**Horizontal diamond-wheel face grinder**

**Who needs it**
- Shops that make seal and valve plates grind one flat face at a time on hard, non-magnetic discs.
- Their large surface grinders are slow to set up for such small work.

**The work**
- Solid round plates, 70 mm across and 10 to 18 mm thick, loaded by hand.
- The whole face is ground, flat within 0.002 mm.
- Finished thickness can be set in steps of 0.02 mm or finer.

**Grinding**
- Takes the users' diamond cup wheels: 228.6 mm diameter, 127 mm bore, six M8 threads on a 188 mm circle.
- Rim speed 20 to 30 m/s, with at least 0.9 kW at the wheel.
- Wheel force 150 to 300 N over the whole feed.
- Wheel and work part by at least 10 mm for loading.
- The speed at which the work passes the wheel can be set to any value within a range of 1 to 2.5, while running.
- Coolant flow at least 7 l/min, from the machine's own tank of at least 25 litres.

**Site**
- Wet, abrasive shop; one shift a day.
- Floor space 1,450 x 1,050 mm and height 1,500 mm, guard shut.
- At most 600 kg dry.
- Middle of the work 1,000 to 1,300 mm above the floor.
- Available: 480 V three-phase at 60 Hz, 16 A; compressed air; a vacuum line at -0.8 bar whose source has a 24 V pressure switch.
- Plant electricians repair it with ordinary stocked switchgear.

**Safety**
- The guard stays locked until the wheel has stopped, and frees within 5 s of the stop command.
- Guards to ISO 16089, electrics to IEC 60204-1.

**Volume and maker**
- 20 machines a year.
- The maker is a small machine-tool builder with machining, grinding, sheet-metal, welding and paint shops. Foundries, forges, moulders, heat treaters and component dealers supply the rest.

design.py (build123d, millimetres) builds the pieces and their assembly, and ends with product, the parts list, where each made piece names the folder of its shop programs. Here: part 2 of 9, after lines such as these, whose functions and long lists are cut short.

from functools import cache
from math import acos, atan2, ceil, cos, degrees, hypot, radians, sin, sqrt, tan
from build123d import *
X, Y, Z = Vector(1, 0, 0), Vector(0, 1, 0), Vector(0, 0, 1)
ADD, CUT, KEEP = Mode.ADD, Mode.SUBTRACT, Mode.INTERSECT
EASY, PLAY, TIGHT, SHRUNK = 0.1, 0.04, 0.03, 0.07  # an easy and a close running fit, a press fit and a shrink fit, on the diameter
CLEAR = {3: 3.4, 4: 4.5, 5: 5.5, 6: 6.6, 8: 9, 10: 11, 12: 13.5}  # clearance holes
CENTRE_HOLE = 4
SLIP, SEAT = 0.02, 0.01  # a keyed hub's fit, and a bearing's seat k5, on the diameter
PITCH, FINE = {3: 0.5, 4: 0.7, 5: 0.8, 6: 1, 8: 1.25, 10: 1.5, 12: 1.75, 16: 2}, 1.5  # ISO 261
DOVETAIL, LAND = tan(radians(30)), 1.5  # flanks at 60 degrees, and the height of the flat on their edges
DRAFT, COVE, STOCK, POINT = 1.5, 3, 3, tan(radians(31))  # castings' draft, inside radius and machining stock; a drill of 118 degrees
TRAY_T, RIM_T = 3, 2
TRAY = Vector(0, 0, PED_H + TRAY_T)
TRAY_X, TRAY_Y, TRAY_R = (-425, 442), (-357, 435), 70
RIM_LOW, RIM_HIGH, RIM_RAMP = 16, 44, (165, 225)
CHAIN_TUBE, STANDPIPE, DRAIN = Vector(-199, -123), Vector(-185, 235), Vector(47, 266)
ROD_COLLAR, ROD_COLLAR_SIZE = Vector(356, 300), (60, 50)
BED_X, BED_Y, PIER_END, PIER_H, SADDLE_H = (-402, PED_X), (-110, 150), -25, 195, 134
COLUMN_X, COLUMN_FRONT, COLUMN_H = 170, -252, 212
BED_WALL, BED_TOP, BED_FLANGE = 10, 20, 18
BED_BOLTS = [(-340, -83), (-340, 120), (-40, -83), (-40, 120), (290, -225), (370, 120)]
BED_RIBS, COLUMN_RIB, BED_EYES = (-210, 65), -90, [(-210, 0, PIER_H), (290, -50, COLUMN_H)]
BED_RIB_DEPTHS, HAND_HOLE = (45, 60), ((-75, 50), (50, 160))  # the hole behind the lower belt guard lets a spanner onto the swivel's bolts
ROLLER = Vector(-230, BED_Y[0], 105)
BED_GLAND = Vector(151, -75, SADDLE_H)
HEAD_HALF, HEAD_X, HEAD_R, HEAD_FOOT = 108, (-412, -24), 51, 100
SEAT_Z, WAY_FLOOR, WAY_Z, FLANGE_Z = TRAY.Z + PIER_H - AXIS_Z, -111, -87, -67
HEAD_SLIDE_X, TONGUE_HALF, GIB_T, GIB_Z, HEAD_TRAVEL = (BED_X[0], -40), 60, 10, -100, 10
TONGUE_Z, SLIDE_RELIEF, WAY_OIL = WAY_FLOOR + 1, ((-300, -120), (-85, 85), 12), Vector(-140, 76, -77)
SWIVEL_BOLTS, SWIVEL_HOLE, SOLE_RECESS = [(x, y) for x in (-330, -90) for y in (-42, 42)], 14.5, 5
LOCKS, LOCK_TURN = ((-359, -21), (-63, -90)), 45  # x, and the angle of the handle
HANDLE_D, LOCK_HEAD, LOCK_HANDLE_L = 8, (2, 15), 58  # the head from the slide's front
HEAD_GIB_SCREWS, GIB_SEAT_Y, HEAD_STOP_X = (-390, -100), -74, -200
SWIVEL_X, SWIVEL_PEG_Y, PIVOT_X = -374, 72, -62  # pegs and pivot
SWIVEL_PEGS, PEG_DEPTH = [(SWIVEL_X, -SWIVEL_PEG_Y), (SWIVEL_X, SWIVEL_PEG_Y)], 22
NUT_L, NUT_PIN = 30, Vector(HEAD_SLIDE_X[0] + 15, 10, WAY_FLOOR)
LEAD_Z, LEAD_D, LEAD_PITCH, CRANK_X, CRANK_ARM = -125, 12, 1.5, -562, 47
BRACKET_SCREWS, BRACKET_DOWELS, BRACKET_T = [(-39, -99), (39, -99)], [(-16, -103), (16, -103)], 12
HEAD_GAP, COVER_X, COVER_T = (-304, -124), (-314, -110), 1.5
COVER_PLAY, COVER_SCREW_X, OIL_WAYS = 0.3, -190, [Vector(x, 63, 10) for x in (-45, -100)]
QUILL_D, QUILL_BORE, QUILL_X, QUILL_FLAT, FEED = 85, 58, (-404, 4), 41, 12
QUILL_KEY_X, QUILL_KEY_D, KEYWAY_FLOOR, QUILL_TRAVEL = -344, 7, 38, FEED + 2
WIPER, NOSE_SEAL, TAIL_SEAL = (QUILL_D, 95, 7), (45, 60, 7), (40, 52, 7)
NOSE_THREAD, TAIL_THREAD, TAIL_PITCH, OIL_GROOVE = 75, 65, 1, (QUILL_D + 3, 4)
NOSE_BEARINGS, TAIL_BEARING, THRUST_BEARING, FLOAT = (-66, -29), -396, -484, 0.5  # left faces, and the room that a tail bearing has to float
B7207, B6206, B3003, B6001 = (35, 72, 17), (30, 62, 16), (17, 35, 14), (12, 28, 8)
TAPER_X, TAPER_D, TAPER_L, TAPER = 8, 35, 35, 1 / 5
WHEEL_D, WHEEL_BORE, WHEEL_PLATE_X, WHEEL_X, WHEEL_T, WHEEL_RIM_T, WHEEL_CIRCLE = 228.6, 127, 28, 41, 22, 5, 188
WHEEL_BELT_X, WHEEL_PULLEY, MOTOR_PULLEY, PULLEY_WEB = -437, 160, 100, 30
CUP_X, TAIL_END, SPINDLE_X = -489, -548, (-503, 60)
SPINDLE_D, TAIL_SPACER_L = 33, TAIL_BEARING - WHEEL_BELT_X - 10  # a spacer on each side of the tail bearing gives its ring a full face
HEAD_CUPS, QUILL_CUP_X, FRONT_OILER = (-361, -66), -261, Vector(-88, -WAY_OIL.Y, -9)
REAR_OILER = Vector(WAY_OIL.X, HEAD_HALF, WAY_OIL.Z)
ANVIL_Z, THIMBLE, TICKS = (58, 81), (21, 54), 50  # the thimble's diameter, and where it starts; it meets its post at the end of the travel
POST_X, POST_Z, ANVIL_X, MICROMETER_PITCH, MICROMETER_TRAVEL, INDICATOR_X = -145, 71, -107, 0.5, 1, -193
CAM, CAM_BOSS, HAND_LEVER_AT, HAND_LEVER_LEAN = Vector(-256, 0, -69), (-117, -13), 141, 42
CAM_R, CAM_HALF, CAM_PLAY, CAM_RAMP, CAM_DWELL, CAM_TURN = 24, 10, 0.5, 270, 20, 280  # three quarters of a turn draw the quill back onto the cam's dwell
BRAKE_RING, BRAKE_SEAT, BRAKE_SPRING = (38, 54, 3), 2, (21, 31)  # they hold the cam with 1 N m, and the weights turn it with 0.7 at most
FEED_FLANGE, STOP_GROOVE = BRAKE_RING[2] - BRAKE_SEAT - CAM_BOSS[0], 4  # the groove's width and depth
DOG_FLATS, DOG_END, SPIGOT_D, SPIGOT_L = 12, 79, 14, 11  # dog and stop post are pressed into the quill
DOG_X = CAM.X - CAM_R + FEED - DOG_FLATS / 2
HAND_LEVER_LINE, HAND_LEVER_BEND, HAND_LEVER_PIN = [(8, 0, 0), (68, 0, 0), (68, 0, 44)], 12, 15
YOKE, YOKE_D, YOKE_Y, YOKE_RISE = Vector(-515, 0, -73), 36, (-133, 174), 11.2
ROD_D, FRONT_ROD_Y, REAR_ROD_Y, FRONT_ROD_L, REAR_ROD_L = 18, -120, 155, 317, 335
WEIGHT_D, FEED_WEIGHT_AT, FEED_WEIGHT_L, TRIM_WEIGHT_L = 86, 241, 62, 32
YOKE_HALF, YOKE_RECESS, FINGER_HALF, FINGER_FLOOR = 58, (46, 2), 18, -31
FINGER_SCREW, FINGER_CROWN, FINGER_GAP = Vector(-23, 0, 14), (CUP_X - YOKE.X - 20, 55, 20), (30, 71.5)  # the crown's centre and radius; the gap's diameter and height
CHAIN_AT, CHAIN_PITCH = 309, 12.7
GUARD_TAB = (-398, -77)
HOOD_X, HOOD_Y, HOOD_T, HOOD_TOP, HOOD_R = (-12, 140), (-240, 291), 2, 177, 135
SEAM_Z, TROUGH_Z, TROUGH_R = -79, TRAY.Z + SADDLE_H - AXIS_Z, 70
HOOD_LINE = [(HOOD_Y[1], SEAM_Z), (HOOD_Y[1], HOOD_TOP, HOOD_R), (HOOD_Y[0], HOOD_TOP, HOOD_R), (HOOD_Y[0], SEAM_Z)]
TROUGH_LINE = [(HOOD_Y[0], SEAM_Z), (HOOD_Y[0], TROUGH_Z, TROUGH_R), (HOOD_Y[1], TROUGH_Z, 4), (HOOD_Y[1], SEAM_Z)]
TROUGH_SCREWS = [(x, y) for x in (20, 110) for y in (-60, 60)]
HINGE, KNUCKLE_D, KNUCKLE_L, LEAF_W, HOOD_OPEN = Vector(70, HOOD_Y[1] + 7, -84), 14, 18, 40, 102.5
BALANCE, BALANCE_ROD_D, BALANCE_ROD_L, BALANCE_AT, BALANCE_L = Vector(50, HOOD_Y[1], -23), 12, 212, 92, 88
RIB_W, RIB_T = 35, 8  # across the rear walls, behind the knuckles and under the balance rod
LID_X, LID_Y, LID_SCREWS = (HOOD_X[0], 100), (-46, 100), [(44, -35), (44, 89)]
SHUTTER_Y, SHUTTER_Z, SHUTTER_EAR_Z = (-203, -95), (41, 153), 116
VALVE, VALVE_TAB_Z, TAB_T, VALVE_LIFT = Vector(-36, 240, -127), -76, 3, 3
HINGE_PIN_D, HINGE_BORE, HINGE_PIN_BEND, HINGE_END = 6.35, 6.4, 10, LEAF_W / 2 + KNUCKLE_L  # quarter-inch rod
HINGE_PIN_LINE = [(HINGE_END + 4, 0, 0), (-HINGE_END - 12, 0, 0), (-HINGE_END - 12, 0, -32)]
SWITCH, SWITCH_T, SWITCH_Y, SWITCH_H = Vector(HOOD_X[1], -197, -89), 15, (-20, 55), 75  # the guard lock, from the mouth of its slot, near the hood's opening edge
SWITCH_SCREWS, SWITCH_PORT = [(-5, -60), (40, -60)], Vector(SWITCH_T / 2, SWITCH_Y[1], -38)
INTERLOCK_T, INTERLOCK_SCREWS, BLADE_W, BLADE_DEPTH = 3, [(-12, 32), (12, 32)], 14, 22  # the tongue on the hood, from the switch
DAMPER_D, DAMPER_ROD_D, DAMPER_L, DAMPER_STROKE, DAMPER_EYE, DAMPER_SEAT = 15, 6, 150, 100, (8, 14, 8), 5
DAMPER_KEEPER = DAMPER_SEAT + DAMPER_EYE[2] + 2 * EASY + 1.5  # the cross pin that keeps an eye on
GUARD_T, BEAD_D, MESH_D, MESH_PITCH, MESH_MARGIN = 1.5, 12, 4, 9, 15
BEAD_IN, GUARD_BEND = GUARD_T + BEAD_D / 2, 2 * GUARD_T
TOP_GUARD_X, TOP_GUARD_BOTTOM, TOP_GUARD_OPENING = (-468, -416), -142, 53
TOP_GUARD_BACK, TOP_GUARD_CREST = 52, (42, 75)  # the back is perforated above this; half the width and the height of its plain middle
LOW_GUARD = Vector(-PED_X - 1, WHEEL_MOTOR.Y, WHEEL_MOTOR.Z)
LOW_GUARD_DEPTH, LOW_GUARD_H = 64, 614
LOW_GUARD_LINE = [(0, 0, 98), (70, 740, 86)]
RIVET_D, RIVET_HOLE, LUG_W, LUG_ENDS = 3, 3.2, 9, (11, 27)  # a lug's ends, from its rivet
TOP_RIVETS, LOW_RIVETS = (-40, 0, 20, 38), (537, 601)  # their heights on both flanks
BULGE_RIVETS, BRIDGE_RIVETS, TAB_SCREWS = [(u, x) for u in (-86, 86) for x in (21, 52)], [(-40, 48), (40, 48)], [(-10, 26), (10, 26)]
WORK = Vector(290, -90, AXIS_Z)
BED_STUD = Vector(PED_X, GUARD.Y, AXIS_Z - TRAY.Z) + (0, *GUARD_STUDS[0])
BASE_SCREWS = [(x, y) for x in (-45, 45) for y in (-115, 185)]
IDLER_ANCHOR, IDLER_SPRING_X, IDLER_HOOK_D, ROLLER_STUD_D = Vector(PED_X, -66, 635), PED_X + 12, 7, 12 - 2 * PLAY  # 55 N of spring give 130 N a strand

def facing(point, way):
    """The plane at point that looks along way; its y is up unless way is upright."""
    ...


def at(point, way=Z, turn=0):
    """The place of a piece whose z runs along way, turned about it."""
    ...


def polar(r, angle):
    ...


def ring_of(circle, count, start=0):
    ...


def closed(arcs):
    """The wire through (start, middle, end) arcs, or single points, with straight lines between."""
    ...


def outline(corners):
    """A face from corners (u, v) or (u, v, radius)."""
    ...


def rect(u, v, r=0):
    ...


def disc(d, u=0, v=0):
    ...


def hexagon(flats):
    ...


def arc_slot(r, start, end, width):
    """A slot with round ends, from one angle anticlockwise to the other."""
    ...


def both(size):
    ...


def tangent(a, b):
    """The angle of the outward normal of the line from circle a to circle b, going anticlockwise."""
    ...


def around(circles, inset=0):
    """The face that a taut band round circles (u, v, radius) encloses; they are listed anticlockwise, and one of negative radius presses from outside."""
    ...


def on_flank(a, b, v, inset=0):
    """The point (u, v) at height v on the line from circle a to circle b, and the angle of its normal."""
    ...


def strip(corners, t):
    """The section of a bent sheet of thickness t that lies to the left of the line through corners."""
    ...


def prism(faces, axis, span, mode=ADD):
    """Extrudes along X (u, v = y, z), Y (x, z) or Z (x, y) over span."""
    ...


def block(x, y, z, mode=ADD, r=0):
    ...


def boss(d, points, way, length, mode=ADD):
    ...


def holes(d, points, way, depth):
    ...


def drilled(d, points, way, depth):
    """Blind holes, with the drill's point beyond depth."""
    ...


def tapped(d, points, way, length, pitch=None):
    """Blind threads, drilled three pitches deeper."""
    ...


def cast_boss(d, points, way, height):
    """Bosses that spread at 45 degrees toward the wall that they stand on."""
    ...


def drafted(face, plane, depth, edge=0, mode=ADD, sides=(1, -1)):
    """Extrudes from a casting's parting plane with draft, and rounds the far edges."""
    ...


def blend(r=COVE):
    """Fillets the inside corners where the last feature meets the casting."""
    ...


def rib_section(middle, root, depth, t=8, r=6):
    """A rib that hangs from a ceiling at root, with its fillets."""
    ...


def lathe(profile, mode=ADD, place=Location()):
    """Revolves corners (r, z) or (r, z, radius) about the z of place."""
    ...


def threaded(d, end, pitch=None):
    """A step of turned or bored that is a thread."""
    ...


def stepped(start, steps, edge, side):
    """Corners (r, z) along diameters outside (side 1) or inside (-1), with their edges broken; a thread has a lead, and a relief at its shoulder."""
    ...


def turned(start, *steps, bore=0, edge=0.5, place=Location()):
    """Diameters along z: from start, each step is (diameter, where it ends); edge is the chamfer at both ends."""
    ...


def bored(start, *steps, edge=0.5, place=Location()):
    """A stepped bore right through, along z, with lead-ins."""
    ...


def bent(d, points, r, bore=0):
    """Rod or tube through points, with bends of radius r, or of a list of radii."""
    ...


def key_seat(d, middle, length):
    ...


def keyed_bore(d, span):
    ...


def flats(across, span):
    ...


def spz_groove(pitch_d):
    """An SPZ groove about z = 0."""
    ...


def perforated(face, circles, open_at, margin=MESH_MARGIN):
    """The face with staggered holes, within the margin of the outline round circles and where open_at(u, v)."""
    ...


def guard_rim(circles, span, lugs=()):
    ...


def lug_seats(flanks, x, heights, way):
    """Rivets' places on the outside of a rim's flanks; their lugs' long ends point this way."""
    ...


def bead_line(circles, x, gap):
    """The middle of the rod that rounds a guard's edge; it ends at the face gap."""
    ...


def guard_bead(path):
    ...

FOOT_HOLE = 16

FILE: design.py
def make_front_rim():
    (left, right), front = TRAY_X, TRAY_Y[0]
    with BuildPart() as p:
        prism(strip([(left, RIM_RAMP[0]), (left, front, TRAY_R), (right, front, TRAY_R), (right, RIM_RAMP[0])], RIM_T), Z, (-TRAY_T, RIM_LOW))
    return p.part


def make_rear_rim():
    (left, right), rear, (foot, head) = TRAY_X, TRAY_Y[1], RIM_RAMP
    with BuildPart() as p:
        prism(strip([(right, foot), (right, rear, TRAY_R), (left, rear, TRAY_R), (left, foot)], RIM_T), Z, (-TRAY_T, RIM_HIGH))
        prism(outline([(foot, RIM_LOW), (head, RIM_HIGH), (foot, RIM_HIGH)]), X, TRAY_X, CUT)
    return p.part


def make_chain_tube():
    with BuildPart() as p:
        turned(0, (22, 18), bore=16, edge=0)
    return p.part


def make_drain_collar():
    with BuildPart() as p:
        turned(0, (38, 32), bore=32, edge=0)
    return p.part


def make_standpipe():
    with BuildPart() as p:
        add(make_drain_collar())
        holes(6, (0, 0, 4), -Y, 20)  # drains the tray
    return p.part


def make_rod_collar():
    width, depth = ROD_COLLAR_SIZE
    with BuildPart() as p:
        block(both(width / 2), both(depth / 2), (0, 24), r=6)
        block(both(width / 2 - 3), both(depth / 2 - 3), (0, 24), CUT, r=3)
    return p.part


def bed_leg(inset, bottom, top):
    """The long leg: its back leans in up to the saddle, and it is upright from there."""
    (left, _), (front, rear), saddle = BED_X, BED_Y, SADDLE_H - inset
    foot = rect((left + inset, COLUMN_X + 60), (front + inset, rear - inset), 30 - inset / 2)
    neck = rect((left + inset, COLUMN_X + 60), (inset - HEAD_HALF, HEAD_HALF - inset), 16 - inset / 2)
    with BuildPart() as p:
        loft([Pos(0, 0, bottom) * foot, Pos(0, 0, saddle) * neck], ruled=True)
        prism(neck & rect((left, PIER_END - inset), both(200)), Z, (saddle, top))
    return p.part


def bed_column(inset):
    return rect((COLUMN_X + inset, BED_X[1] - inset), (COLUMN_FRONT + inset, BED_Y[1] - inset), 30 - inset / 2)


def bed_casting():
    (left, right), (front, rear), wall = BED_X, BED_Y, BED_WALL + 3
    pier_roof, saddle_roof, column_roof = PIER_H - BED_TOP, SADDLE_H - wall, COLUMN_H - BED_TOP
    with BuildPart() as room:
        add(bed_leg(wall, BED_FLANGE, pier_roof))
        prism(bed_column(BED_WALL), Z, (BED_FLANGE, column_roof))
        for roof in (pier_roof, column_roof):
            fillet([e for e in room.edges().filter_by(Plane.XY) if abs(e.center().Z - roof) < 0.1], 6)
        prism([rib_section(*rib) for rib in zip(BED_RIBS, (pier_roof, saddle_roof), BED_RIB_DEPTHS)], Y, BED_Y, CUT)
        prism(rib_section(COLUMN_RIB, column_roof, 60), X, (COLUMN_X, right), CUT)
    with BuildPart() as p:
        add(bed_leg(0, 0, PIER_H))
        prism(bed_column(0), Z, (0, COLUMN_H))
        prism(outline([(COLUMN_X + 5, front + 5), (COLUMN_X - 30, front + 5), (COLUMN_X - 30, -HEAD_HALF), (COLUMN_X, -HEAD_HALF, 30), (COLUMN_X, -HEAD_HALF - 30), (COLUMN_X + 5, -HEAD_HALF - 30)]), Z, (0, SADDLE_H))
        prism([outline([(x - side, SADDLE_H - 1), (x + 8 * side, SADDLE_H), (x, SADDLE_H, 8), (x, SADDLE_H + 8)]) for x, side in ((PIER_END, 1), (COLUMN_X, -1))], Y, both(HEAD_HALF))
        add(room.part, mode=CUT)
        prism([rect((left + 45, COLUMN_X - 20), (front + 45, rear - 50), 20), bed_column(45)], Z, (0, BED_FLANGE), CUT)
        prism(rect(*HAND_HOLE, 25), X, (left, left + wall + 1), CUT)
        cast_boss(20, [(x, y, pier_roof) for x, y in (*SWIVEL_PEGS, (PIVOT_X, 0), BED_EYES[0][:2])], -Z, 12)
        cast_boss(20, (*BED_EYES[1][:2], column_roof), -Z, 12)
        cast_boss(14, [(x, y, saddle_roof) for x, y in TROUGH_SCREWS], -Z, 9)
        cast_boss(22, BED_STUD - X * BED_WALL, -X, 6)
        boss(24, ROLLER + Y * 6, -Y, 7)
    return p.part


def make_bed():
    with BuildPart() as p:
        add(bed_casting())
        holes(8, ROLLER - Y, Y, 18)
        holes(12, BED_BOLTS, Z, BED_FLANGE)
        holes(SWIVEL_HOLE, [(x, y, PIER_H) for x, y in SWIVEL_BOLTS], -Z, BED_TOP)  # wide, for swivelling
        holes(10, [(WORK.X + x, WORK.Y + y, COLUMN_H) for x, y in BASE_SCREWS], -Z, BED_TOP)
        holes(12, [(x, y, PIER_H) for x, y in (*SWIVEL_PEGS, (PIVOT_X, 0))], -Z, PEG_DEPTH)
        tapped(12, BED_EYES, -Z, 21)  # eye bolts DIN 580 lift the bare bed
        tapped(6, [(x, y, SADDLE_H) for x, y in TROUGH_SCREWS], -Z, 12)
        holes(10, BED_STUD, -X, BED_WALL + 6)
        holes(16, BED_GLAND, -Z, BED_TOP)
    return p.part


def make_chain_roller():
    with BuildPart() as p:
        lathe([(6, 0.5), (6.5, 0), (25.5, 0), (26, 0.5), (26, 2.5), (20, 3), (20, 15), (26, 15.5), (26, 17.5), (25.5, 18), (21, 18), (19, 14), (6.5, 14), (6, 13.5)])
    return p.part


def make_roller_stud():
    with BuildPart() as p:
        turned(-14, threaded(8, 0), (ROLLER_STUD_D, 14.4), (18, 18))
        block(both(10), both(1), (16, 18), CUT)
    return p.part


# ---------------------------------------------------------------- wheel head


def head_flank(z):
    """Half the width of the headstock's tongue at height z."""
    return TONGUE_HALF + (WAY_Z - z) * DOVETAIL


def head_arch(grow=0):
    """The headstock above its flange: two slopes that meet in an arch."""
    foot = HEAD_FOOT + grow / cos(radians(tangent((HEAD_FOOT, FLANGE_Z, 0), (0, 0, HEAD_R))))
    return around([(foot, FLANGE_Z, 0), (0, 0, HEAD_R + grow), (-foot, FLANGE_Z, 0)])


def dovetail(front, rear, low, high, land):
    """The section between two of the head's flanks, moved out by front and rear; the edges at height land are cut square."""
    heights = [(low, low + LAND), (low + LAND, low + LAND), (high, high)] if land == low else [(low, low), (high - LAND, high - LAND), (high, high - LAND)]
    return outline([(head_flank(w) + rear, z) for z, w in heights] + [(-head_flank(w) - front, z) for z, w in heights[::-1]])


def head_slide_relief(stock=0):
    x, y, depth = SLIDE_RELIEF
    grow = stock * tan(radians(DRAFT))
    drafted(rect((x[0] - grow, x[1] + grow), (y[0] - grow, y[1] + grow), 20 + grow), Plane.XY.offset(SEAT_Z - stock), depth + stock, 5, CUT, sides=(1,))


def make_head_slide():
    left, right = HEAD_SLIDE_X
    with BuildPart() as p:
        block(HEAD_SLIDE_X, both(HEAD_HALF), (SEAT_Z, WAY_Z), r=6)
        prism(dovetail(GIB_T + 0.5, SLIP, WAY_FLOOR, WAY_Z, WAY_Z), X, HEAD_SLIDE_X, CUT)
        head_slide_relief()
        for y in both(WAY_OIL.Y):  # oil grooves
            block((left + 22, right - 14), (y - 2, y + 2), (WAY_Z - 1, WAY_Z), CUT, r=2)
        drilled(14, (left, 0, LEAD_Z), X, 70)
        holes(20, (left, 0, LEAD_Z), X, NUT_L)
        holes(3, NUT_PIN, -Z, WAY_FLOOR - SEAT_Z)
        holes(12, [(x, y, SEAT_Z) for x, y in SWIVEL_BOLTS], Z, WAY_FLOOR - SEAT_Z)
        drilled(18, [(x, y, WAY_FLOOR) for x, y in SWIVEL_BOLTS], -Z, SOLE_RECESS)  # for the screws that hold it while its ways are milled
        holes(18, [(x, y, SEAT_Z) for x, y in SWIVEL_PEGS], Z, 22)
        drilled(12, (PIVOT_X, 0, SEAT_Z), Z, 19)
        for side in (-1, 1):
            holes(10, (SWIVEL_X, side * SWIVEL_PEG_Y, LEAD_Z), Y * side, HEAD_HALF)
        holes(8, [(x, -HEAD_HALF, GIB_Z) for x, _ in LOCKS], Y, 40)
        holes(6, [(x, -HEAD_HALF, GIB_Z) for x in HEAD_GIB_SCREWS], Y, 40)
        holes(8, (HEAD_STOP_X, HEAD_HALF, GIB_Z), -Y, 50)
    return p.part


def make_head_gib():
    low, high = WAY_FLOOR, WAY_Z - 0.5
    face = [(-head_flank(w) - SLIP, z) for z, w in ((low, low), (high - LAND, high - LAND), (high, high - LAND))]
    back = [(-head_flank(w) - GIB_T, z) for z, w in ((high, high), (low + LAND, low + LAND), (low, low + LAND))]
    with BuildPart() as p:
        prism(outline(face + back), X, HEAD_SLIDE_X)
        holes(8.5, [(x, GIB_SEAT_Y, GIB_Z) for x, _ in LOCKS], -Y, GIB_T)
        holes(6.5, [(x, GIB_SEAT_Y, GIB_Z) for x in HEAD_GIB_SCREWS], -Y, GIB_T)
    return p.part


def make_lock_screw():
    reach = HEAD_HALF + GIB_SEAT_Y
    with BuildPart() as p:
        turned(0, threaded(8, reach + LOCK_HEAD[0]), (20, reach + LOCK_HEAD[1]), edge=1)
        drilled(HANDLE_D, (10, 0, reach + sum(LOCK_HEAD) / 2), -X, 15.5)
    return p.part


def make_lock_handle():
    r = (HANDLE_D + TIGHT) / 2
    with BuildPart() as p:
        lathe([(0, -4), (r - 0.5, -4), (r, -3), (r, LOCK_HANDLE_L, 3), (0, LOCK_HANDLE_L)])
    return p.part


def make_swivel_screw():
    reach = HEAD_HALF - SWIVEL_PEG_Y - 6
    with BuildPart() as p:
        turned(0, threaded(10, reach + 5), (25, reach + 20), edge=1.5)
        prism(hexagon(22), Z, (0, reach + 20), KEEP)
    return p.part


def cam_room():
    return rect((DOG_X - QUILL_TRAVEL - 12, CAM.X + 35), (CAM.Z - 30, -15), 12)


def headstock_casting():
    """The headstock with its faces at size, before it is bored and drilled."""
    left, right = HEAD_X
    nose, inner = CAM_BOSS
    with BuildPart() as p:
        block(HEAD_X, both(HEAD_HALF), (WAY_Z, FLANGE_Z), r=4)
        for span in ((left, HEAD_GAP[0]), (HEAD_GAP[1], right)):
            prism(head_arch(), X, span)
        prism(outline([(ANVIL_X - 2, 45), (ANVIL_X + 28, 45), (ANVIL_X + 21, ANVIL_Z[1], 3), *((ANVIL_X, z) for z in ANVIL_Z[::-1]), (ANVIL_X - 2, ANVIL_Z[0])]), Y, both(14))  # the micrometer's anvil
        fillet(p.edges(Select.NEW).filter_by_position(Axis.X, ANVIL_X, right), COVE)
        block((FRONT_OILER.X - 10, FRONT_OILER.X + 10), (-84, -50), (-55, FRONT_OILER.Z), r=3)  # oiling boss
        blend()
        boss(40, CAM + Y * (inner - 4), -Y, 60)
        boss(62, CAM + Y * nose, Y, 58)
        block(HEAD_X, (-HEAD_HALF - 1, 0), (TONGUE_Z, WAY_Z), CUT)
        prism(dovetail(0, 0, TONGUE_Z, WAY_Z, TONGUE_Z), X, HEAD_X)
        for span in ((left + 14, HEAD_GAP[0]), (HEAD_GAP[1], right - 14)):  # cored
            prism([outline([(side * 86, FLANGE_Z, 4), (side * 57, -17, 6), (side * 20, FLANGE_Z, 4)]) for side in (-1, 1)], X, span, CUT)
        boss(14, (FRONT_OILER.X, FRONT_OILER.Y, FLANGE_Z), Z, 35)  # leads the oil across the core
        for span in ((left + 38, CAM.X - 54), (CAM.X + 46, right - 20)):
            drafted(rect(span, both(46), 15), Plane.XY.offset(TONGUE_Z), 28, 6, CUT, sides=(1,))
        prism(cam_room(), Y, (inner - 4, 78), CUT)
        holes(22, (DOG_X, 0, TONGUE_Z), Z, CAM.Z - TONGUE_Z)  # the quill's dog goes in here
        boss(32, CAM + Y * inner, -Y, 4)
    return p.part


def make_headstock():
    (left, right), nose, on_cam = HEAD_X, CAM_BOSS[0], Pos(CAM.X, CAM.Z)
    lever, short = 90 + HAND_LEVER_LEAN, degrees(((STOP_GROOVE - 3) / 2 - TIGHT) / HAND_LEVER_PIN)
    with BuildPart() as p:
        add(headstock_casting())
        holes(QUILL_D, (left, 0, 0), X, right - left)
        holes(WIPER[1], (right, 0, 0), -X, WIPER[2])
        holes(OIL_GROOVE[0], [(x - OIL_GROOVE[1] / 2, 0, 0) for x in (*HEAD_CUPS, *(way.X for way in OIL_WAYS))], X, OIL_GROOVE[1])
        holes(20, CAM, -Y, 120)
        prism(on_cam * (disc(BRAKE_RING[1] + EASY) - disc(BRAKE_RING[0] - EASY)), Y, (nose, nose + BRAKE_SEAT), CUT)
        prism(on_cam * arc_slot(HAND_LEVER_PIN, lever - CAM_TURN + short, lever - short, STOP_GROOVE), Y, (nose, nose + STOP_GROOVE), CUT)  # ends the hand feed's turn
        holes(8, [(x, 0, 0) for x in HEAD_CUPS], Z, HEAD_R)  # M8 x 1
        holes(16, [(x, 0, HEAD_R - 1) for x in HEAD_CUPS], Z, 2)
        tapped(6, FRONT_OILER, -Z, 8)
        tapped(6, REAR_OILER, -Y, 8)
        for start in (FRONT_OILER, WAY_OIL):  # down to the slide's oil grooves
            holes(5, start, -Z, start.Z - WAY_Z)
        drilled(4, REAR_OILER, -Y, HEAD_HALF - WAY_OIL.Y + 3)
        holes(10, (QUILL_KEY_X, 0, 0), Y, 70)
        holes(8, OIL_WAYS, -Y, 30)
        tapped(8, [(left, y, z) for y, z in BRACKET_SCREWS], X, 20)
        drilled(6, [(left, y, z) for y, z in BRACKET_DOWELS], X, 12)
        for side in (-1, 1):
            tapped(5, (GUARD_TAB[0], side * HEAD_HALF, GUARD_TAB[1]), Y * -side, 12)
        prism(rect((HEAD_STOP_X - HEAD_TRAVEL - 4, HEAD_STOP_X + HEAD_TRAVEL + 4), (GIB_Z - 5.5, GIB_Z + 5.5), 5.5), Y, (TONGUE_HALF + 1, 80), CUT)  # stop slot
    return p.part


def make_quill_cover():
    lean = tangent((HEAD_FOOT, FLANGE_Z, 0), (0, 0, HEAD_R))
    r = HEAD_R + COVER_PLAY + COVER_T
    foot, low, _ = on_flank((HEAD_FOOT, FLANGE_Z, 0), (0, 0, HEAD_R), FLANGE_Z + 2, HEAD_R - r)
    way = Vector(0, *polar(1, 180 - lean))
    flank = facing(way * r, way)

    def down_flank(z):
        return (z - flank.origin.Z) / flank.y_dir.Z

    with BuildPart() as p:
        prism(strip([(foot, low), (0, r / sin(radians(lean)), r), (-foot, low)], COVER_T), X, COVER_X)
        for d, x in ((15, QUILL_CUP_X), (19, POST_X), (CLEAR[5], COVER_SCREW_X)):
            holes(d, (x, 0, 0), Z, 60)
        windows = [rect((INDICATOR_X - 26, INDICATOR_X + 22), (down_flank(-11), down_flank(16)), 13), rect((CAM.X - 33, CAM.X + QUILL_TRAVEL + 32), (-160, down_flank(CAM.Z + 34)), 32)]
        extrude([flank.offset(1) * window for window in windows], -COVER_T - 2, mode=CUT)
    return p.part


def drafted_bar(half, span, r):
    """The section across x of a bar that is parted at y = 0."""
    (low, high), fall = span, half * tan(radians(DRAFT))
    return outline([(0, low), (half, low + fall, r), (half, high - fall, r), (0, high), (-half, high - fall, r), (-half, low + fall, r)])

def yoke_bracket_casting():
    """Parted at y = 0."""
    face, nose, low = HEAD_X[0] - YOKE.X, CRANK_X + 10 - YOKE.X, SEAT_Z - YOKE.Z - 2
    with BuildPart() as p:
        drafted(disc(62), Plane.XZ, YOKE_HALF + STOCK)
        with BuildPart():
            drafted(rect((-8, 18), (low - 10, 0)), Plane.XZ, YOKE_HALF)
            prism(outline([(0, low - 4), (30, low - 3, 12), (48, -10), (-48, -10), (-30, low - 3, 12)]), X, both(20), KEEP)
        blend()
        lathe([(0, -STOCK - 0.3), (10.5, -STOCK), (15, 32), (0, 32)], place=at((nose, 0, LEAD_Z - YOKE.Z), X, -90))
        blend()
        prism(drafted_bar(26, (low + 4, FINGER_FLOOR - 4), 8), X, (0, face))
        blend()
        drafted(rect((face - BRACKET_T - STOCK, face + STOCK + 2), (low, WAY_Z - YOKE.Z - 1), 3), Plane.XZ, 50, 1.5)
        blend()
    return p.part


def make_yoke_bracket():
    face, nose, screw = HEAD_X[0] - YOKE.X, CRANK_X + 10 - YOKE.X, LEAD_Z - YOKE.Z
    with BuildPart() as p:
        add(yoke_bracket_casting())
        block((nose, face), both(YOKE_HALF), both(100), KEEP)
        for y in ((-60, -31), (31, 60)):  # seats for the screws
            block((face - 2 * BRACKET_T, face - BRACKET_T), y, both(100), CUT)
        block(both(40), both(FINGER_HALF), (FINGER_FLOOR, 40), CUT)
        holes(YOKE_D, (0, -YOKE_HALF, 0), Y, 2 * YOKE_HALF)
        for side in (-1, 1):
            holes(YOKE_RECESS[0], Y * (side * YOKE_HALF), Y * -side, YOKE_RECESS[1])
        holes(LEAD_D, (nose, 0, screw), X, face - nose)
        drilled(LEAD_D + 1, (face, 0, screw), -X, 95)
        holes(20, (face, 0, screw), -X, 7)
        holes(CLEAR[8], [(face, y, z - YOKE.Z) for y, z in BRACKET_SCREWS], -X, BRACKET_T)
        drilled(6, [(face, y, z - YOKE.Z) for y, z in BRACKET_DOWELS], -X, 9)
    return p.part


def make_lead_screw():
    collar = HEAD_X[0] - 7 - CRANK_X
    with BuildPart() as p:
        turned(-5, (10 - SLIP, 9.9), (LEAD_D - PLAY, collar), (20 - PLAY, collar + 6), threaded(LEAD_D, collar + 66, LEAD_PITCH))
        holes(3, (0, -6, 0), Y, 12)
    return p.part


def make_lead_nut():
    with BuildPart() as p:
        turned(0, (20 + TIGHT, NUT_L / 2 - 1.5), (2 * NUT_PIN.Y - 3, NUT_L / 2 + 1.5), (20 + TIGHT, NUT_L), bore=LEAD_D)
    return p.part


def ball_crank_blank():
    with BuildPart() as p:
        lathe([(0, -CRANK_ARM), (5, -CRANK_ARM), (8, CRANK_ARM), (0, CRANK_ARM)])
        for d, z in ((20, -CRANK_ARM), (25, 0), (30, CRANK_ARM)):
            with Locations((0, 0, z)):
                Sphere(d / 2)
    return p.part


def make_ball_crank():
    with BuildPart() as p:
        add(ball_crank_blank())
        block((-15, -9.9), both(12), both(12), CUT)
        drilled(10, (-10, 0, 0), X, 17)
        block((8.5, 12), both(10), (-CRANK_ARM - 10, 10 - CRANK_ARM), CUT)
        drilled(HANDLE_D, (8.5, 0, -CRANK_ARM), -X, 13.5)
        holes(3, (0, -15, 0), Y, 30)
    return p.part


def make_crank_handle():
    r = (HANDLE_D + TIGHT) / 2
    with BuildPart() as p:
        lathe([(0, -12), (r - 0.5, -12), (r, -11), (r, 0), (5.2, 0), (4.5, 10, 20), (11, 40, 45), (5, 63, 5), (0, 63)])
    return p.part


def make_quill():
    (left, right), nose = QUILL_X, NOSE_BEARINGS[1] + B7207[2]
    with BuildPart() as p:
        turned(left, (QUILL_D - 0.03, right), edge=1)
        bored(left, threaded(TAIL_THREAD, TAIL_BEARING + 1, TAIL_PITCH), (B6206[1], TAIL_BEARING + B6206[2] + 3), (QUILL_BORE, NOSE_BEARINGS[0]), (B7207[1], nose - 1), threaded(NOSE_THREAD, right, FINE))  # seats H6 for 6206 and 7207
        half = QUILL_KEY_D / 2 + 0.05
        prism(rect(both(half), (QUILL_KEY_X - 8, QUILL_KEY_X + QUILL_TRAVEL + QUILL_KEY_D / 2), half), X, (KEYWAY_FLOOR, 50), CUT)  # keyway, and rear stop
        for d, flat, x, way in ((8, 16, QUILL_CUP_X, Y), (5, 16, COVER_SCREW_X, Y), (SPIGOT_D, 20, POST_X, Y), (SPIGOT_D, 20, DOG_X, -Y)):
            holes(d, Z * x, way, 50)
            holes(flat, Z * x + way * QUILL_FLAT, way, 5)
        holes(12, (0, 0, INDICATOR_X), -X, 50)
        block((-50, -QUILL_FLAT), both(20), (INDICATOR_X - 8, INDICATOR_X + 8), CUT)
    return p.part


def make_wheel_spindle():
    thrust, pulley, tail, nose = THRUST_BEARING + B3003[2], WHEEL_BELT_X - 8, TAIL_BEARING + B6206[2] + TAIL_SPACER_L, NOSE_BEARINGS[1] + B7207[2]
    tip = TAPER_X + TAPER_L
    with BuildPart() as p:
        turned(
            SPINDLE_X[0], threaded(12, THRUST_BEARING + 0.5), (B3003[0] + SEAT, thrust - 2), (B3003[0] - 0.6, thrust), (22, pulley - 21),  # both threads left-hand
            threaded(30, pulley, FINE), (30 - SLIP, TAIL_BEARING), (B6206[0] + SEAT, tail - 2), (B6206[0] - 0.6, tail), (SPINDLE_D, NOSE_BEARINGS[0] - 12),
            threaded(35, NOSE_BEARINGS[0] + 2, FINE), (B7207[0] + SEAT, nose - 2), (B7207[0] - 0.6, nose), (NOSE_SEAL[0], TAPER_X - 2), (TAPER_D - 1, TAPER_X + 1),  # KM 7 thread
        )
        lathe([(0, TAPER_X), (TAPER_D / 2, TAPER_X), ((TAPER_D - TAPER_L * TAPER) / 2, tip), *stepped(tip - 1, [(TAPER_D, tip), threaded(20, SPINDLE_X[1], FINE)], 0, 1)[2:], (0, SPINDLE_X[1])])  # taper 1:5
        boss(SPINDLE_D, Z * tail, Z, 1)  # the spacer's shoulder keeps a square edge
        key_seat(30, WHEEL_BELT_X + 2, 16)
    return p.part


def spacer(bore, d, length):
    with BuildPart() as p:
        turned(0, (d, length), bore=bore, edge=0.3)
    return p.part


def make_cover_spacer():
    return spacer(CLEAR[5], 10, HEAD_R + 0.1 - QUILL_FLAT)


def make_inner_spacer():
    return spacer(35.1, 45, NOSE_BEARINGS[1] - NOSE_BEARINGS[0] - B7207[2])


def make_outer_spacer():
    return spacer(62, 71.9, NOSE_BEARINGS[1] - NOSE_BEARINGS[0] - B7207[2])


def make_tail_spacer():
    return spacer(30.1, TAIL_SEAL[0], TAIL_SPACER_L)


def make_tail_ring():
    """Seats on the quill's end and stands clear of the floating bearing."""
    face = TAIL_BEARING - QUILL_X[0]
    with BuildPart() as p:
        turned(FLOAT, threaded(TAIL_THREAD, face, TAIL_PITCH), (78, face + 4))
        bored(FLOAT, (46, face + 4 - TAIL_SEAL[2]), (TAIL_SEAL[1], face + 4))
        flats(70, (face, face + 4))
    return p.part


def make_nose_ring():
    length = QUILL_X[1] - NOSE_BEARINGS[1] - B7207[2]
    with BuildPart() as p:
        turned(0, (B7207[1] - 1, 2), threaded(NOSE_THREAD, length, FINE))
        bored(0, (NOSE_SEAL[1], NOSE_SEAL[2] + 2), (NOSE_SEAL[0] + 0.5, length))
        drilled(5, [(x, 0, length) for x in both(29)], -Z, 3.5)  # for a pin spanner
    return p.part


def pulley_recess(pitch_d, web):
    """The room that is cast between hub and rim."""
    lathe([(web - 1.5, 17), (web, 2, 3), (pitch_d / 2 - 17, 2, 3), (pitch_d / 2 - 15.5, 17)], CUT)


def pulley(pitch_d, bore, hub=None, web=None):
    """A keyed pulley 20 wide about z = 0; hub is (diameter, where it ends)."""
    with BuildPart() as p:
        turned(-10, (pitch_d + 4, 10), *([hub] if hub else []), bore=bore)
        spz_groove(pitch_d)
        if web:
            pulley_recess(pitch_d, web)
        keyed_bore(bore, (-10, hub[1] if hub else 10))
        if hub:
            holes(6, (0, 0, (10 + hub[1]) / 2), X, hub[0])
    return p.part


def make_wheel_pulley():
    return pulley(WHEEL_PULLEY, 30, web=PULLEY_WEB)


def make_pulley_nut():  # M30 x 1.5, left-hand
    with BuildPart() as p:
        turned(0, (66, 10), (46, 21), bore=30, edge=1)
        prism(hexagon(60), Z, (0, 21), KEEP)
    return p.part


def make_thrust_cup():
    seat = THRUST_BEARING - CUP_X
    with BuildPart() as p:
        turned(0, (43, 20), edge=1)
        bored(0, (23, seat - 1), (30, seat), (B3003[1] - SLIP, 20))  # seat N7 for 3003, whose two rows take the finger's push below the axis
    return p.part


def make_tail_cap():  # M12, left-hand
    length = THRUST_BEARING - TAIL_END
    with BuildPart() as p:
        turned(0, (22, length), edge=1)
        tapped(12, (0, 0, 0), Z, 25)
        holes(5, (-11, 0, length - 10), X, 22)  # for a tommy bar
    return p.part


TOMMY_WAYS = [Vector(*polar(1, angle)) for angle in (150, 330)]  # a bar in one of these holes holds the wheel while its nut is turned


def make_wheel_plate():
    back, front, spigot = TAPER_X + 4, WHEEL_X + 5, (WHEEL_BORE - PLAY) / 2  # wheel bore 127
    with BuildPart() as p:
        lathe([((TAPER_D - (z - TAPER_X) * TAPER) / 2, z) for z in (front, back)] + [
            (38, back, 1), (38, WHEEL_PLATE_X, 6), (WHEEL_D / 2, WHEEL_PLATE_X, 1), (WHEEL_D / 2, WHEEL_X, 0.5), (spigot, WHEEL_X), (spigot, front - 1), (spigot - 1, front)])
        prism(disc(WHEEL_CIRCLE + 1.6) - disc(WHEEL_CIRCLE - 1.6), Z, (WHEEL_PLATE_X, WHEEL_PLATE_X + 0.3), CUT)  # marks the screws' circle
        holes(CLEAR[8], [(x, y, WHEEL_PLATE_X) for x, y in ring_of(WHEEL_CIRCLE, 6)], Z, 20)
        holes(15, [(x, y, WHEEL_PLATE_X) for x, y in ring_of(WHEEL_CIRCLE, 6)], Z, 7)
        for way in TOMMY_WAYS:
            drilled(6, way * WHEEL_D / 2 + Z * (WHEEL_PLATE_X + WHEEL_X) / 2, -way, 10)
    return p.part


def make_oil_stem():
    with BuildPart() as p:
        turned(-9, threaded(8, 0, 1), (13.6, 18), edge=0.8)
        prism(hexagon(12), Z, (-9, 18), KEEP)
        holes(3, (0, 0, -9), Z, 27)
        tapped(8, (0, 0, 18), -Z, 9, 1)
    return p.part


def stop_post_casting(stock=0):
    """Parted at y = 0, and beside the index."""
    sole, seat = HEAD_R + COVER_T + 0.8 - POST_Z, QUILL_FLAT - POST_Z
    with BuildPart() as p:
        block(both(15), both(11), (sole, -4), r=6)
        turned(-15, (24, 15), edge=3, place=at((0, 0, 0), X))
        boss(15, (0, 0, 0), Z, 18)
        blend(1.5)
        turned(seat - SPIGOT_L - stock, (SPIGOT_D + TIGHT + 2 * stock, seat - stock), (18, sole + 1), edge=0)
        blend(0.8)
        block((-40, -8), (-15, -11.5), both(2.5))  # the index
        block((-15, -8), (-12, 0), both(2.5))
    return p.part


def make_stop_post():
    with BuildPart() as p:
        add(stop_post_casting())
        chamfer(p.edges().sort_by(Axis.Z)[0], 0.5)
        holes(8, (-15, 0, 0), X, 30)
        holes(5, (0, 0, 0), Z, 18)
        holes(6, (0, 0, 18), -Z, 12)
    return p.part


def make_micrometer_screw():
    d, start = THIMBLE
    with BuildPart() as p:
        turned(0, (7, 6), threaded(8, start, MICROMETER_PITCH), (d, 82), (22, 104))
        holes(15, (0, 0, 104), -Z, 6)
        prism([Rot(0, 0, 360 * k / TICKS) * rect((d / 2 - 0.2, d), both(0.15)) for k in range(TICKS)], Z, (start, start + 5), CUT)  # 0.01 a tick
    return p.part


def make_clamp_pad():  # spares the micrometer's thread
    with BuildPart() as p:
        turned(0, (4.8, 4), edge=0.3)
    return p.part


def make_stop_clamp():
    with BuildPart() as p:
        turned(4, threaded(6, 18), (12, 30))
        holes(4, (-6, 0, 23), X, 12)
    return p.part


def make_indicator_arm():
    with BuildPart() as p:
        turned(QUILL_FLAT - SPIGOT_L, (12 + TIGHT, QUILL_FLAT - 1.5), (11.4, QUILL_FLAT), (20.4, 104))
        block(both(7.5), both(7.5), (0, 104), KEEP)
        holes(6, (-8, 0, 96), X, 16)
        holes(4, (0, 0, 104), -Z, 8)
    return p.part


def make_feed_cam():
    """A slow spiral that ends in a dwell: each of its arcs is struck about the next corner of an octagon."""
    sweep_angle = 45
    step = (FEED + CAM_PLAY) * sweep_angle / CAM_RAMP
    arcs = []
    for k, start in enumerate(range(180, 180 + CAM_RAMP, sweep_angle)):
        centre = Vector(*polar(step / 2 / sin(radians(sweep_angle / 2)), start + sweep_angle / 2 + 90))
        arcs.append([centre + Vector(*polar(CAM_R - FEED - CAM_PLAY + (k + 0.5) * step, start + sweep_angle * f)) for f in (0, 0.5, 1)])
    nose = [(Vector(*polar(CAM_R + over, 180 + CAM_RAMP + angle)),) for over, angle in ((1, CAM_DWELL - 4), (0, CAM_DWELL))]
    with BuildPart() as p:
        prism(Face(closed(arcs + nose)) & disc(2 * CAM_R), Z, both(CAM_HALF))
        keyed_bore(14, both(CAM_HALF))
    return p.part


def make_quill_dog():
    with BuildPart() as p:
        turned(QUILL_FLAT - SPIGOT_L, (SPIGOT_D + TIGHT, QUILL_FLAT - 1.5), (SPIGOT_D - 0.6, QUILL_FLAT), (18, DOG_END))
        flats(DOG_FLATS, (QUILL_FLAT + 4, DOG_END))
    return p.part


def make_feed_shaft():
    """The cam's shaft, with the flange and hollow drum that stand out in front."""
    way = Vector(*polar(1, 90 + HAND_LEVER_LEAN))
    with BuildPart() as p:
        turned(-60, (14 - SLIP, CAM_HALF), (20 - EASY, FEED_FLANGE), (58, 123), (52, 127), (42, 172))
        holes(35, (0, 0, 172), -Z, 20)
        drilled(6, (0, 0, 152), -Z, 3)
        key_seat(14, -1, 16)
        drilled(8, way * 21 + Z * HAND_LEVER_AT, -way, 15)
        holes(3, way * HAND_LEVER_PIN + Z * 152, -Z, 152 - FEED_FLANGE)  # for the lever's pin, and behind it the stop pin
    return p.part


def make_cam_collar():
    with BuildPart() as p:
        turned(0, (28, 50), bore=14)
        holes(6, (0, 0, 42), Y, 14)
    return p.part


def make_hand_lever():
    with BuildPart() as p:
        bent(8, HAND_LEVER_LINE, HAND_LEVER_BEND)
        holes(3, (HAND_LEVER_PIN, 0, -4), Z, 8)
    return p.part


def make_yoke_bar():
    with BuildPart() as p:
        turned(-YOKE_Y[1], (YOKE_D - 0.06, -YOKE_Y[0]), edge=2)
        drilled(ROD_D - 2, [(15, 0, -y) for y in (FRONT_ROD_Y, REAR_ROD_Y)], -X, 25)
        holes(ROD_D + 1, [(15, 0, -y) for y in (FRONT_ROD_Y, REAR_ROD_Y)], X, 5)
        for y, way in zip(YOKE_Y, (-Z, Z)):
            drilled(CENTRE_HOLE, Z * -y, way, 3)
    return p.part


def yoke_rod(length):
    turned(-8, (ROD_D - 2 + TIGHT, 13), (ROD_D - 2.6, 15), (ROD_D, length), edge=1)


def make_front_rod():
    with BuildPart() as p:
        yoke_rod(FRONT_ROD_L)
        prism(rect(both(4.5), (CHAIN_AT - 12, FRONT_ROD_L + 5), 4.5), Y, both(10), CUT)
        holes(3, (-10, 0, CHAIN_AT), X, 20)
    return p.part


def make_rear_rod():
    with BuildPart() as p:
        yoke_rod(REAR_ROD_L)
    return p.part


def weight(bore, length):
    with BuildPart() as p:
        turned(0, (WEIGHT_D, length), bore=bore + 0.2, edge=1)
        holes(8, (0, 0, length / 2), -Y, WEIGHT_D / 2)
    return p.part


def make_feed_weight():
    return weight(ROD_D, FEED_WEIGHT_L)


def make_trim_weight():
    return weight(ROD_D, TRIM_WEIGHT_L)


def feed_finger_casting():
    """Parted at y = 0."""
    x, z, r = FINGER_CROWN
    with BuildPart() as p:
        drafted(disc(55), Plane.XZ, FINGER_HALF + 2)
        drafted(outline([(-8, 20), (19, 10), (x + r - 5, z - 14, 10), (x + r + 2.5, z - 4, 4), (x + r + 2.5, z + 5, 3), (10, z + 5, 3)]), Plane.XZ, 13, 2)
        blend()
        lathe([(0, -22.3), (7.5, -22, 2), (7.5, 26, 1), (0, 26.3)], place=Pos(FINGER_SCREW.X, 0))
        blend(2)
    return p.part


def make_feed_finger():
    (x, z, r), (gap, height), half = FINGER_CROWN, FINGER_GAP, FINGER_HALF - 0.2
    with BuildPart() as p:
        add(feed_finger_casting())
        block(both(50), both(half), both(80), KEEP)
        prism(rect((x + r - 3, 40), (z - 10, z + 10)) - disc(2 * r, x, z), Y, both(half), CUT)  # the crown that bears on the thrust cup
        holes(gap, (-20, 0, height), X, 60)  # clears the spindle's tail
        holes(YOKE_D, (0, -half, 0), Y, 2 * half)
        block((-35, 0), both(half), both(1), CUT)
        holes(6, (FINGER_SCREW.X, 0, 0), -Z, 25)
        holes(CLEAR[6], (FINGER_SCREW.X, 0, 0), Z, 26)
        holes(11, FINGER_SCREW, Z, 14)
    return p.part


# ---------------------------------------------------------------- left belt guards

TOP_GUARD_LINE = [(0, 0, HEAD_HALF), (0, -300, HEAD_HALF)]
TOP_LUGS = [Plane((TOP_GUARD_X[1] - GUARD_T - LUG_ENDS[0], side * u, v), -X, (0, side * u, max(v, 0))) for side in (1, -1) for v in TOP_RIVETS for u in [sqrt(HEAD_HALF ** 2 - max(v, 0) ** 2)]]
LOW_LUGS = lug_seats((LOW_GUARD_LINE, LOW_GUARD_LINE[::-1]), -GUARD_T - LUG_ENDS[0], LOW_RIVETS, -X)


def trim_top_guard():
    block(TOP_GUARD_X, both(120), (-420, TOP_GUARD_BOTTOM), CUT)


def make_top_guard_rim():
    with BuildPart() as p:
        guard_rim(TOP_GUARD_LINE, (TOP_GUARD_X[0] + BEAD_IN, TOP_GUARD_X[1]), TOP_LUGS)
        trim_top_guard()
    return p.part


def top_bead_line():
    return bead_line(TOP_GUARD_LINE, TOP_GUARD_X[0] + BEAD_IN, rect(both(120), (-420, TOP_GUARD_BOTTOM)))


def make_top_guard_bead():
    return guard_bead(top_bead_line())


def make_top_guard_face():
    opening = around([(0, 6, TOP_GUARD_OPENING), (0, -300, TOP_GUARD_OPENING)])
    sheet = around(TOP_GUARD_LINE, BEAD_IN) - opening - rect(both(120), (-420, TOP_GUARD_BOTTOM))
    mesh = perforated(sheet.face(), TOP_GUARD_LINE, lambda u, v: v > TOP_GUARD_BOTTOM + 4 and hypot(u, max(v - 6, 0)) > TOP_GUARD_OPENING + 3.5)
    with BuildPart() as p:
        prism(mesh, Z, (0, GUARD_T))
    return p.part


def make_top_guard_back():
    (half, crest), rim = TOP_GUARD_CREST, MESH_D / 2
    opening = around([(0, v, TOP_GUARD_OPENING) for v in (-8, -300)])  # the quill draws back through it
    sheet = around(TOP_GUARD_LINE, GUARD_T) - opening - rect(both(120), (-420, TOP_GUARD_BOTTOM))
    mesh = perforated(sheet.face(), TOP_GUARD_LINE, lambda u, v: v - rim > (TOP_GUARD_BACK if abs(u) - rim > half else crest), 10)
    with BuildPart() as p:
        prism(mesh, Z, (0, GUARD_T))
    return p.part


def make_guard_tab():
    with BuildPart() as p:
        prism(rect((-36, 9), both(9), 3) - disc(CLEAR[5]), Z, (0, 2))
    return p.part


@cache
def make_guard_lug():
    """Riveted inside a guard's rim: it carries the back of a left guard, or centres the right cover in its skirt."""
    with BuildPart() as p:
        prism(rect((-LUG_ENDS[0], LUG_ENDS[1]), both(LUG_W / 2)) - disc(RIVET_HOLE), Z, (-GUARD_T, 0))
    return p.part


def trim_low_guard():
    block((-LOW_GUARD_DEPTH, 0), both(250), (LOW_GUARD_H, 900), CUT)


def make_low_guard_rim():
    tray = TRAY.Z - LOW_GUARD.Z
    with BuildPart() as p:
        guard_rim(LOW_GUARD_LINE, (BEAD_IN - LOW_GUARD_DEPTH, 0), LOW_LUGS)
        trim_low_guard()
        block((TRAY_X[0] - LOW_GUARD.X - 1, 0), both(250), (tray - 6, tray + RIM_LOW + 3), CUT)
    return p.part


def low_bead_line():
    return bead_line(LOW_GUARD_LINE, BEAD_IN - LOW_GUARD_DEPTH, rect(both(250), (LOW_GUARD_H, 900)))


def make_low_guard_bead():
    return guard_bead(low_bead_line())


def make_low_guard_face():
    sheet = around(LOW_GUARD_LINE, BEAD_IN) - rect(both(250), (LOW_GUARD_H, 900))
    mesh = perforated(sheet.face(), LOW_GUARD_LINE, lambda u, v: v < LOW_GUARD_H - 4)
    with BuildPart() as p:
        prism(mesh, Z, (0, GUARD_T))
    return p.part


def make_low_guard_back():
    with BuildPart() as p:
        prism(around(LOW_GUARD_LINE, GUARD_T) & rect(both(250), (TRAY.Z + RIM_LOW + 3 - LOW_GUARD.Z, LOW_GUARD_H)), Z, (0, GUARD_T))
    return p.part


def make_guard_foot():
    with BuildPart() as p:
        prism(strip([(0, 22), (0, 0, 4), (26, 0)], 2), Y, both(13))
        holes(CLEAR[6], (FOOT_HOLE, 0, 0), Z, 2)
    return p.part


# ---------------------------------------------------------------- trough and hood


def make_trough_wrap():
    with BuildPart() as p:
        prism(strip(TROUGH_LINE, HOOD_T), X, (HOOD_X[0] + HOOD_T, HOOD_X[1] - HOOD_T))
        holes(CLEAR[6], [(x, y, TROUGH_Z) for x, y in TROUGH_SCREWS], Z, HOOD_T)
        holes(18, DRAIN + Z * TROUGH_Z, Z, HOOD_T)
    return p.part


def make_trough_left():
    with BuildPart() as p:
        prism(outline(TROUGH_LINE) - disc(13.5, VALVE.Y, VALVE.Z), Z, (0, HOOD_T))
    return p.part


def make_trough_right():
    with BuildPart() as p:
        prism(outline(TROUGH_LINE), Z, (0, HOOD_T))
        holes(CLEAR[6], [(SWITCH.Y + y, SWITCH.Z + z) for y, z in SWITCH_SCREWS], Z, HOOD_T)
    return p.part


def make_baffle():
    with BuildPart() as p:
        prism(rect(both(98), (SEAM_Z - 25, 28), 2) - disc(QUILL_D + 6), Z, (0, HOOD_T))
    return p.part


def make_drain_spigot():
    with BuildPart() as p:
        turned(0, (22, 35), bore=18, edge=0)
    return p.part


def make_hood_wrap():
    with BuildPart() as p:
        prism(strip(HOOD_LINE, HOOD_T), X, (HOOD_X[0] + HOOD_T, HOOD_X[1] - HOOD_T))
        holes(80, (sum(LID_X) / 2, sum(LID_Y) / 2, HOOD_TOP), -Z, HOOD_T)  # extraction port
        holes(CLEAR[5], [(x, y, HOOD_TOP) for x, y in LID_SCREWS], -Z, HOOD_T)
        holes(BALANCE_ROD_D + 0.4, BALANCE, -Y, HOOD_T)
    return p.part


def make_hood_left():
    middle = sum(SHUTTER_Y) / 2
    with BuildPart() as p:
        prism(outline(HOOD_LINE), Z, (0, HOOD_T))
        prism(around([(62, SEAM_Z, 0), (0, 0, HEAD_R), (-104, SEAM_Z, 0)]), Z, (0, HOOD_T), CUT)
        block((middle - 42, middle + 42), (30, 125), (0, HOOD_T), CUT, r=6)  # dressing window
        holes(3, [(VALVE.Y + y, VALVE_TAB_Z + z) for y, z in TAB_SCREWS], Z, HOOD_T)
    return p.part


def make_hood_right():
    with BuildPart() as p:
        prism(outline(HOOD_LINE), Z, (0, HOOD_T))
        block((WORK.Y - 85, WORK.Y + 108), (SEAM_Z - 30, 50), (0, HOOD_T), CUT, r=20)
        holes(CLEAR[5], [(SWITCH.Y + y, SWITCH.Z + z) for y, z in INTERLOCK_SCREWS], Z, HOOD_T)
    return p.part


def make_hood_lid():
    with BuildPart() as p:
        block(LID_X, LID_Y, (0, 4), r=2)
        holes(CLEAR[5], LID_SCREWS, Z, 4)
    return p.part


def make_hood_grip():
    with BuildPart() as p:
        prism(strip([(-36, -27), (-26, -22, 6), (0, -22, 6), (0, 0)], TAB_T), X, both(32))
    return p.part


def make_valve_tab():
    with BuildPart() as p:
        prism(strip([(-36, 0), (0, 0, 6), (0, 42)], TAB_T), Y, both(22))
        holes(CLEAR[3], [(0, y, z) for y, z in TAB_SCREWS], -X, TAB_T)
    return p.part


def make_hinge_leaf():
    tongue, barrel = LEAF_W / 2 - 3, sqrt(((KNUCKLE_D - 1) / 2) ** 2 - 1)
    half = [(tongue, barrel, 0), (tongue, 9, 0), (HINGE_END, 9, 4), (HINGE_END, 44, 4)]
    with BuildPart() as p:
        prism(outline(half + [(-u, v, r) for u, v, r in half[::-1]]), Y, (-7, -1))
    return p.part


def make_hinge_barrel():
    return spacer(HINGE_BORE, KNUCKLE_D - 1, LEAF_W - 2 * EASY)


def make_hinge_knuckle():
    with BuildPart() as p:
        turned(0, (KNUCKLE_D, KNUCKLE_L), bore=HINGE_BORE, edge=0.3)
        holes(5, Z * KNUCKLE_L / 2, -Y, KNUCKLE_D)  # a set screw holds the pin
    return p.part


def make_hinge_pin():
    with BuildPart() as p:
        bent(HINGE_PIN_D, HINGE_PIN_LINE, HINGE_PIN_BEND)
    return p.part


def make_hinge_rib():
    with BuildPart() as p:
        block((HOOD_X[0] + HOOD_T, HOOD_X[1] - HOOD_T), (-RIB_W, 0), (-RIB_T, 0))
    return p.part


def make_balance_rod():
    with BuildPart() as p:
        turned(-HOOD_T - RIB_W, (BALANCE_ROD_D, BALANCE_ROD_L))
    return p.part


def make_balance_weight():
    return weight(BALANCE_ROD_D, BALANCE_L)


def make_shutter():
    (front, rear), (low, high) = SHUTTER_Y, SHUTTER_Z
    with BuildPart() as p:
        prism(outline([(rear, low + 4), (rear, high), (front - 13, high, 10), (front - 13, SHUTTER_EAR_Z, 5), (front, SHUTTER_EAR_Z), (front, low + 4)]), X, (-2, 0))
        prism(strip([(-16, low), (0, low, 4), (0, low + 5)], 2), Y, (front + 4, rear - 4))
        holes(13, (0, front + 10, high - 22), -X, 2)
    return p.part


def shutter_guide(height, side):
    """A strip with a rebate for the shutter's edge, which lies at y = 0."""
    with BuildPart() as p:
        prism(outline([(x, side * y) for x, y in ((0, 0.3), (0, 13), (-4, 13), (-4, -2.5), (-2.5, -2.5), (-2.5, 0.3))]), Z, (0, height))
    return p.part


def make_front_guide():
    return shutter_guide(SHUTTER_EAR_Z - SHUTTER_Z[0], -1)


def make_rear_guide():
    return shutter_guide(HOOD_TOP - 2 - SHUTTER_Z[0], 1)


def make_damper_pin():
    """Its wide collar is welded to the sheet."""
    with BuildPart() as p:
        turned(0, (30, 3), (12, DAMPER_SEAT), (DAMPER_EYE[0] - EASY, 18))
        holes(3, (0, -DAMPER_EYE[0] / 2, DAMPER_KEEPER), Y, DAMPER_EYE[0])
    return p.part
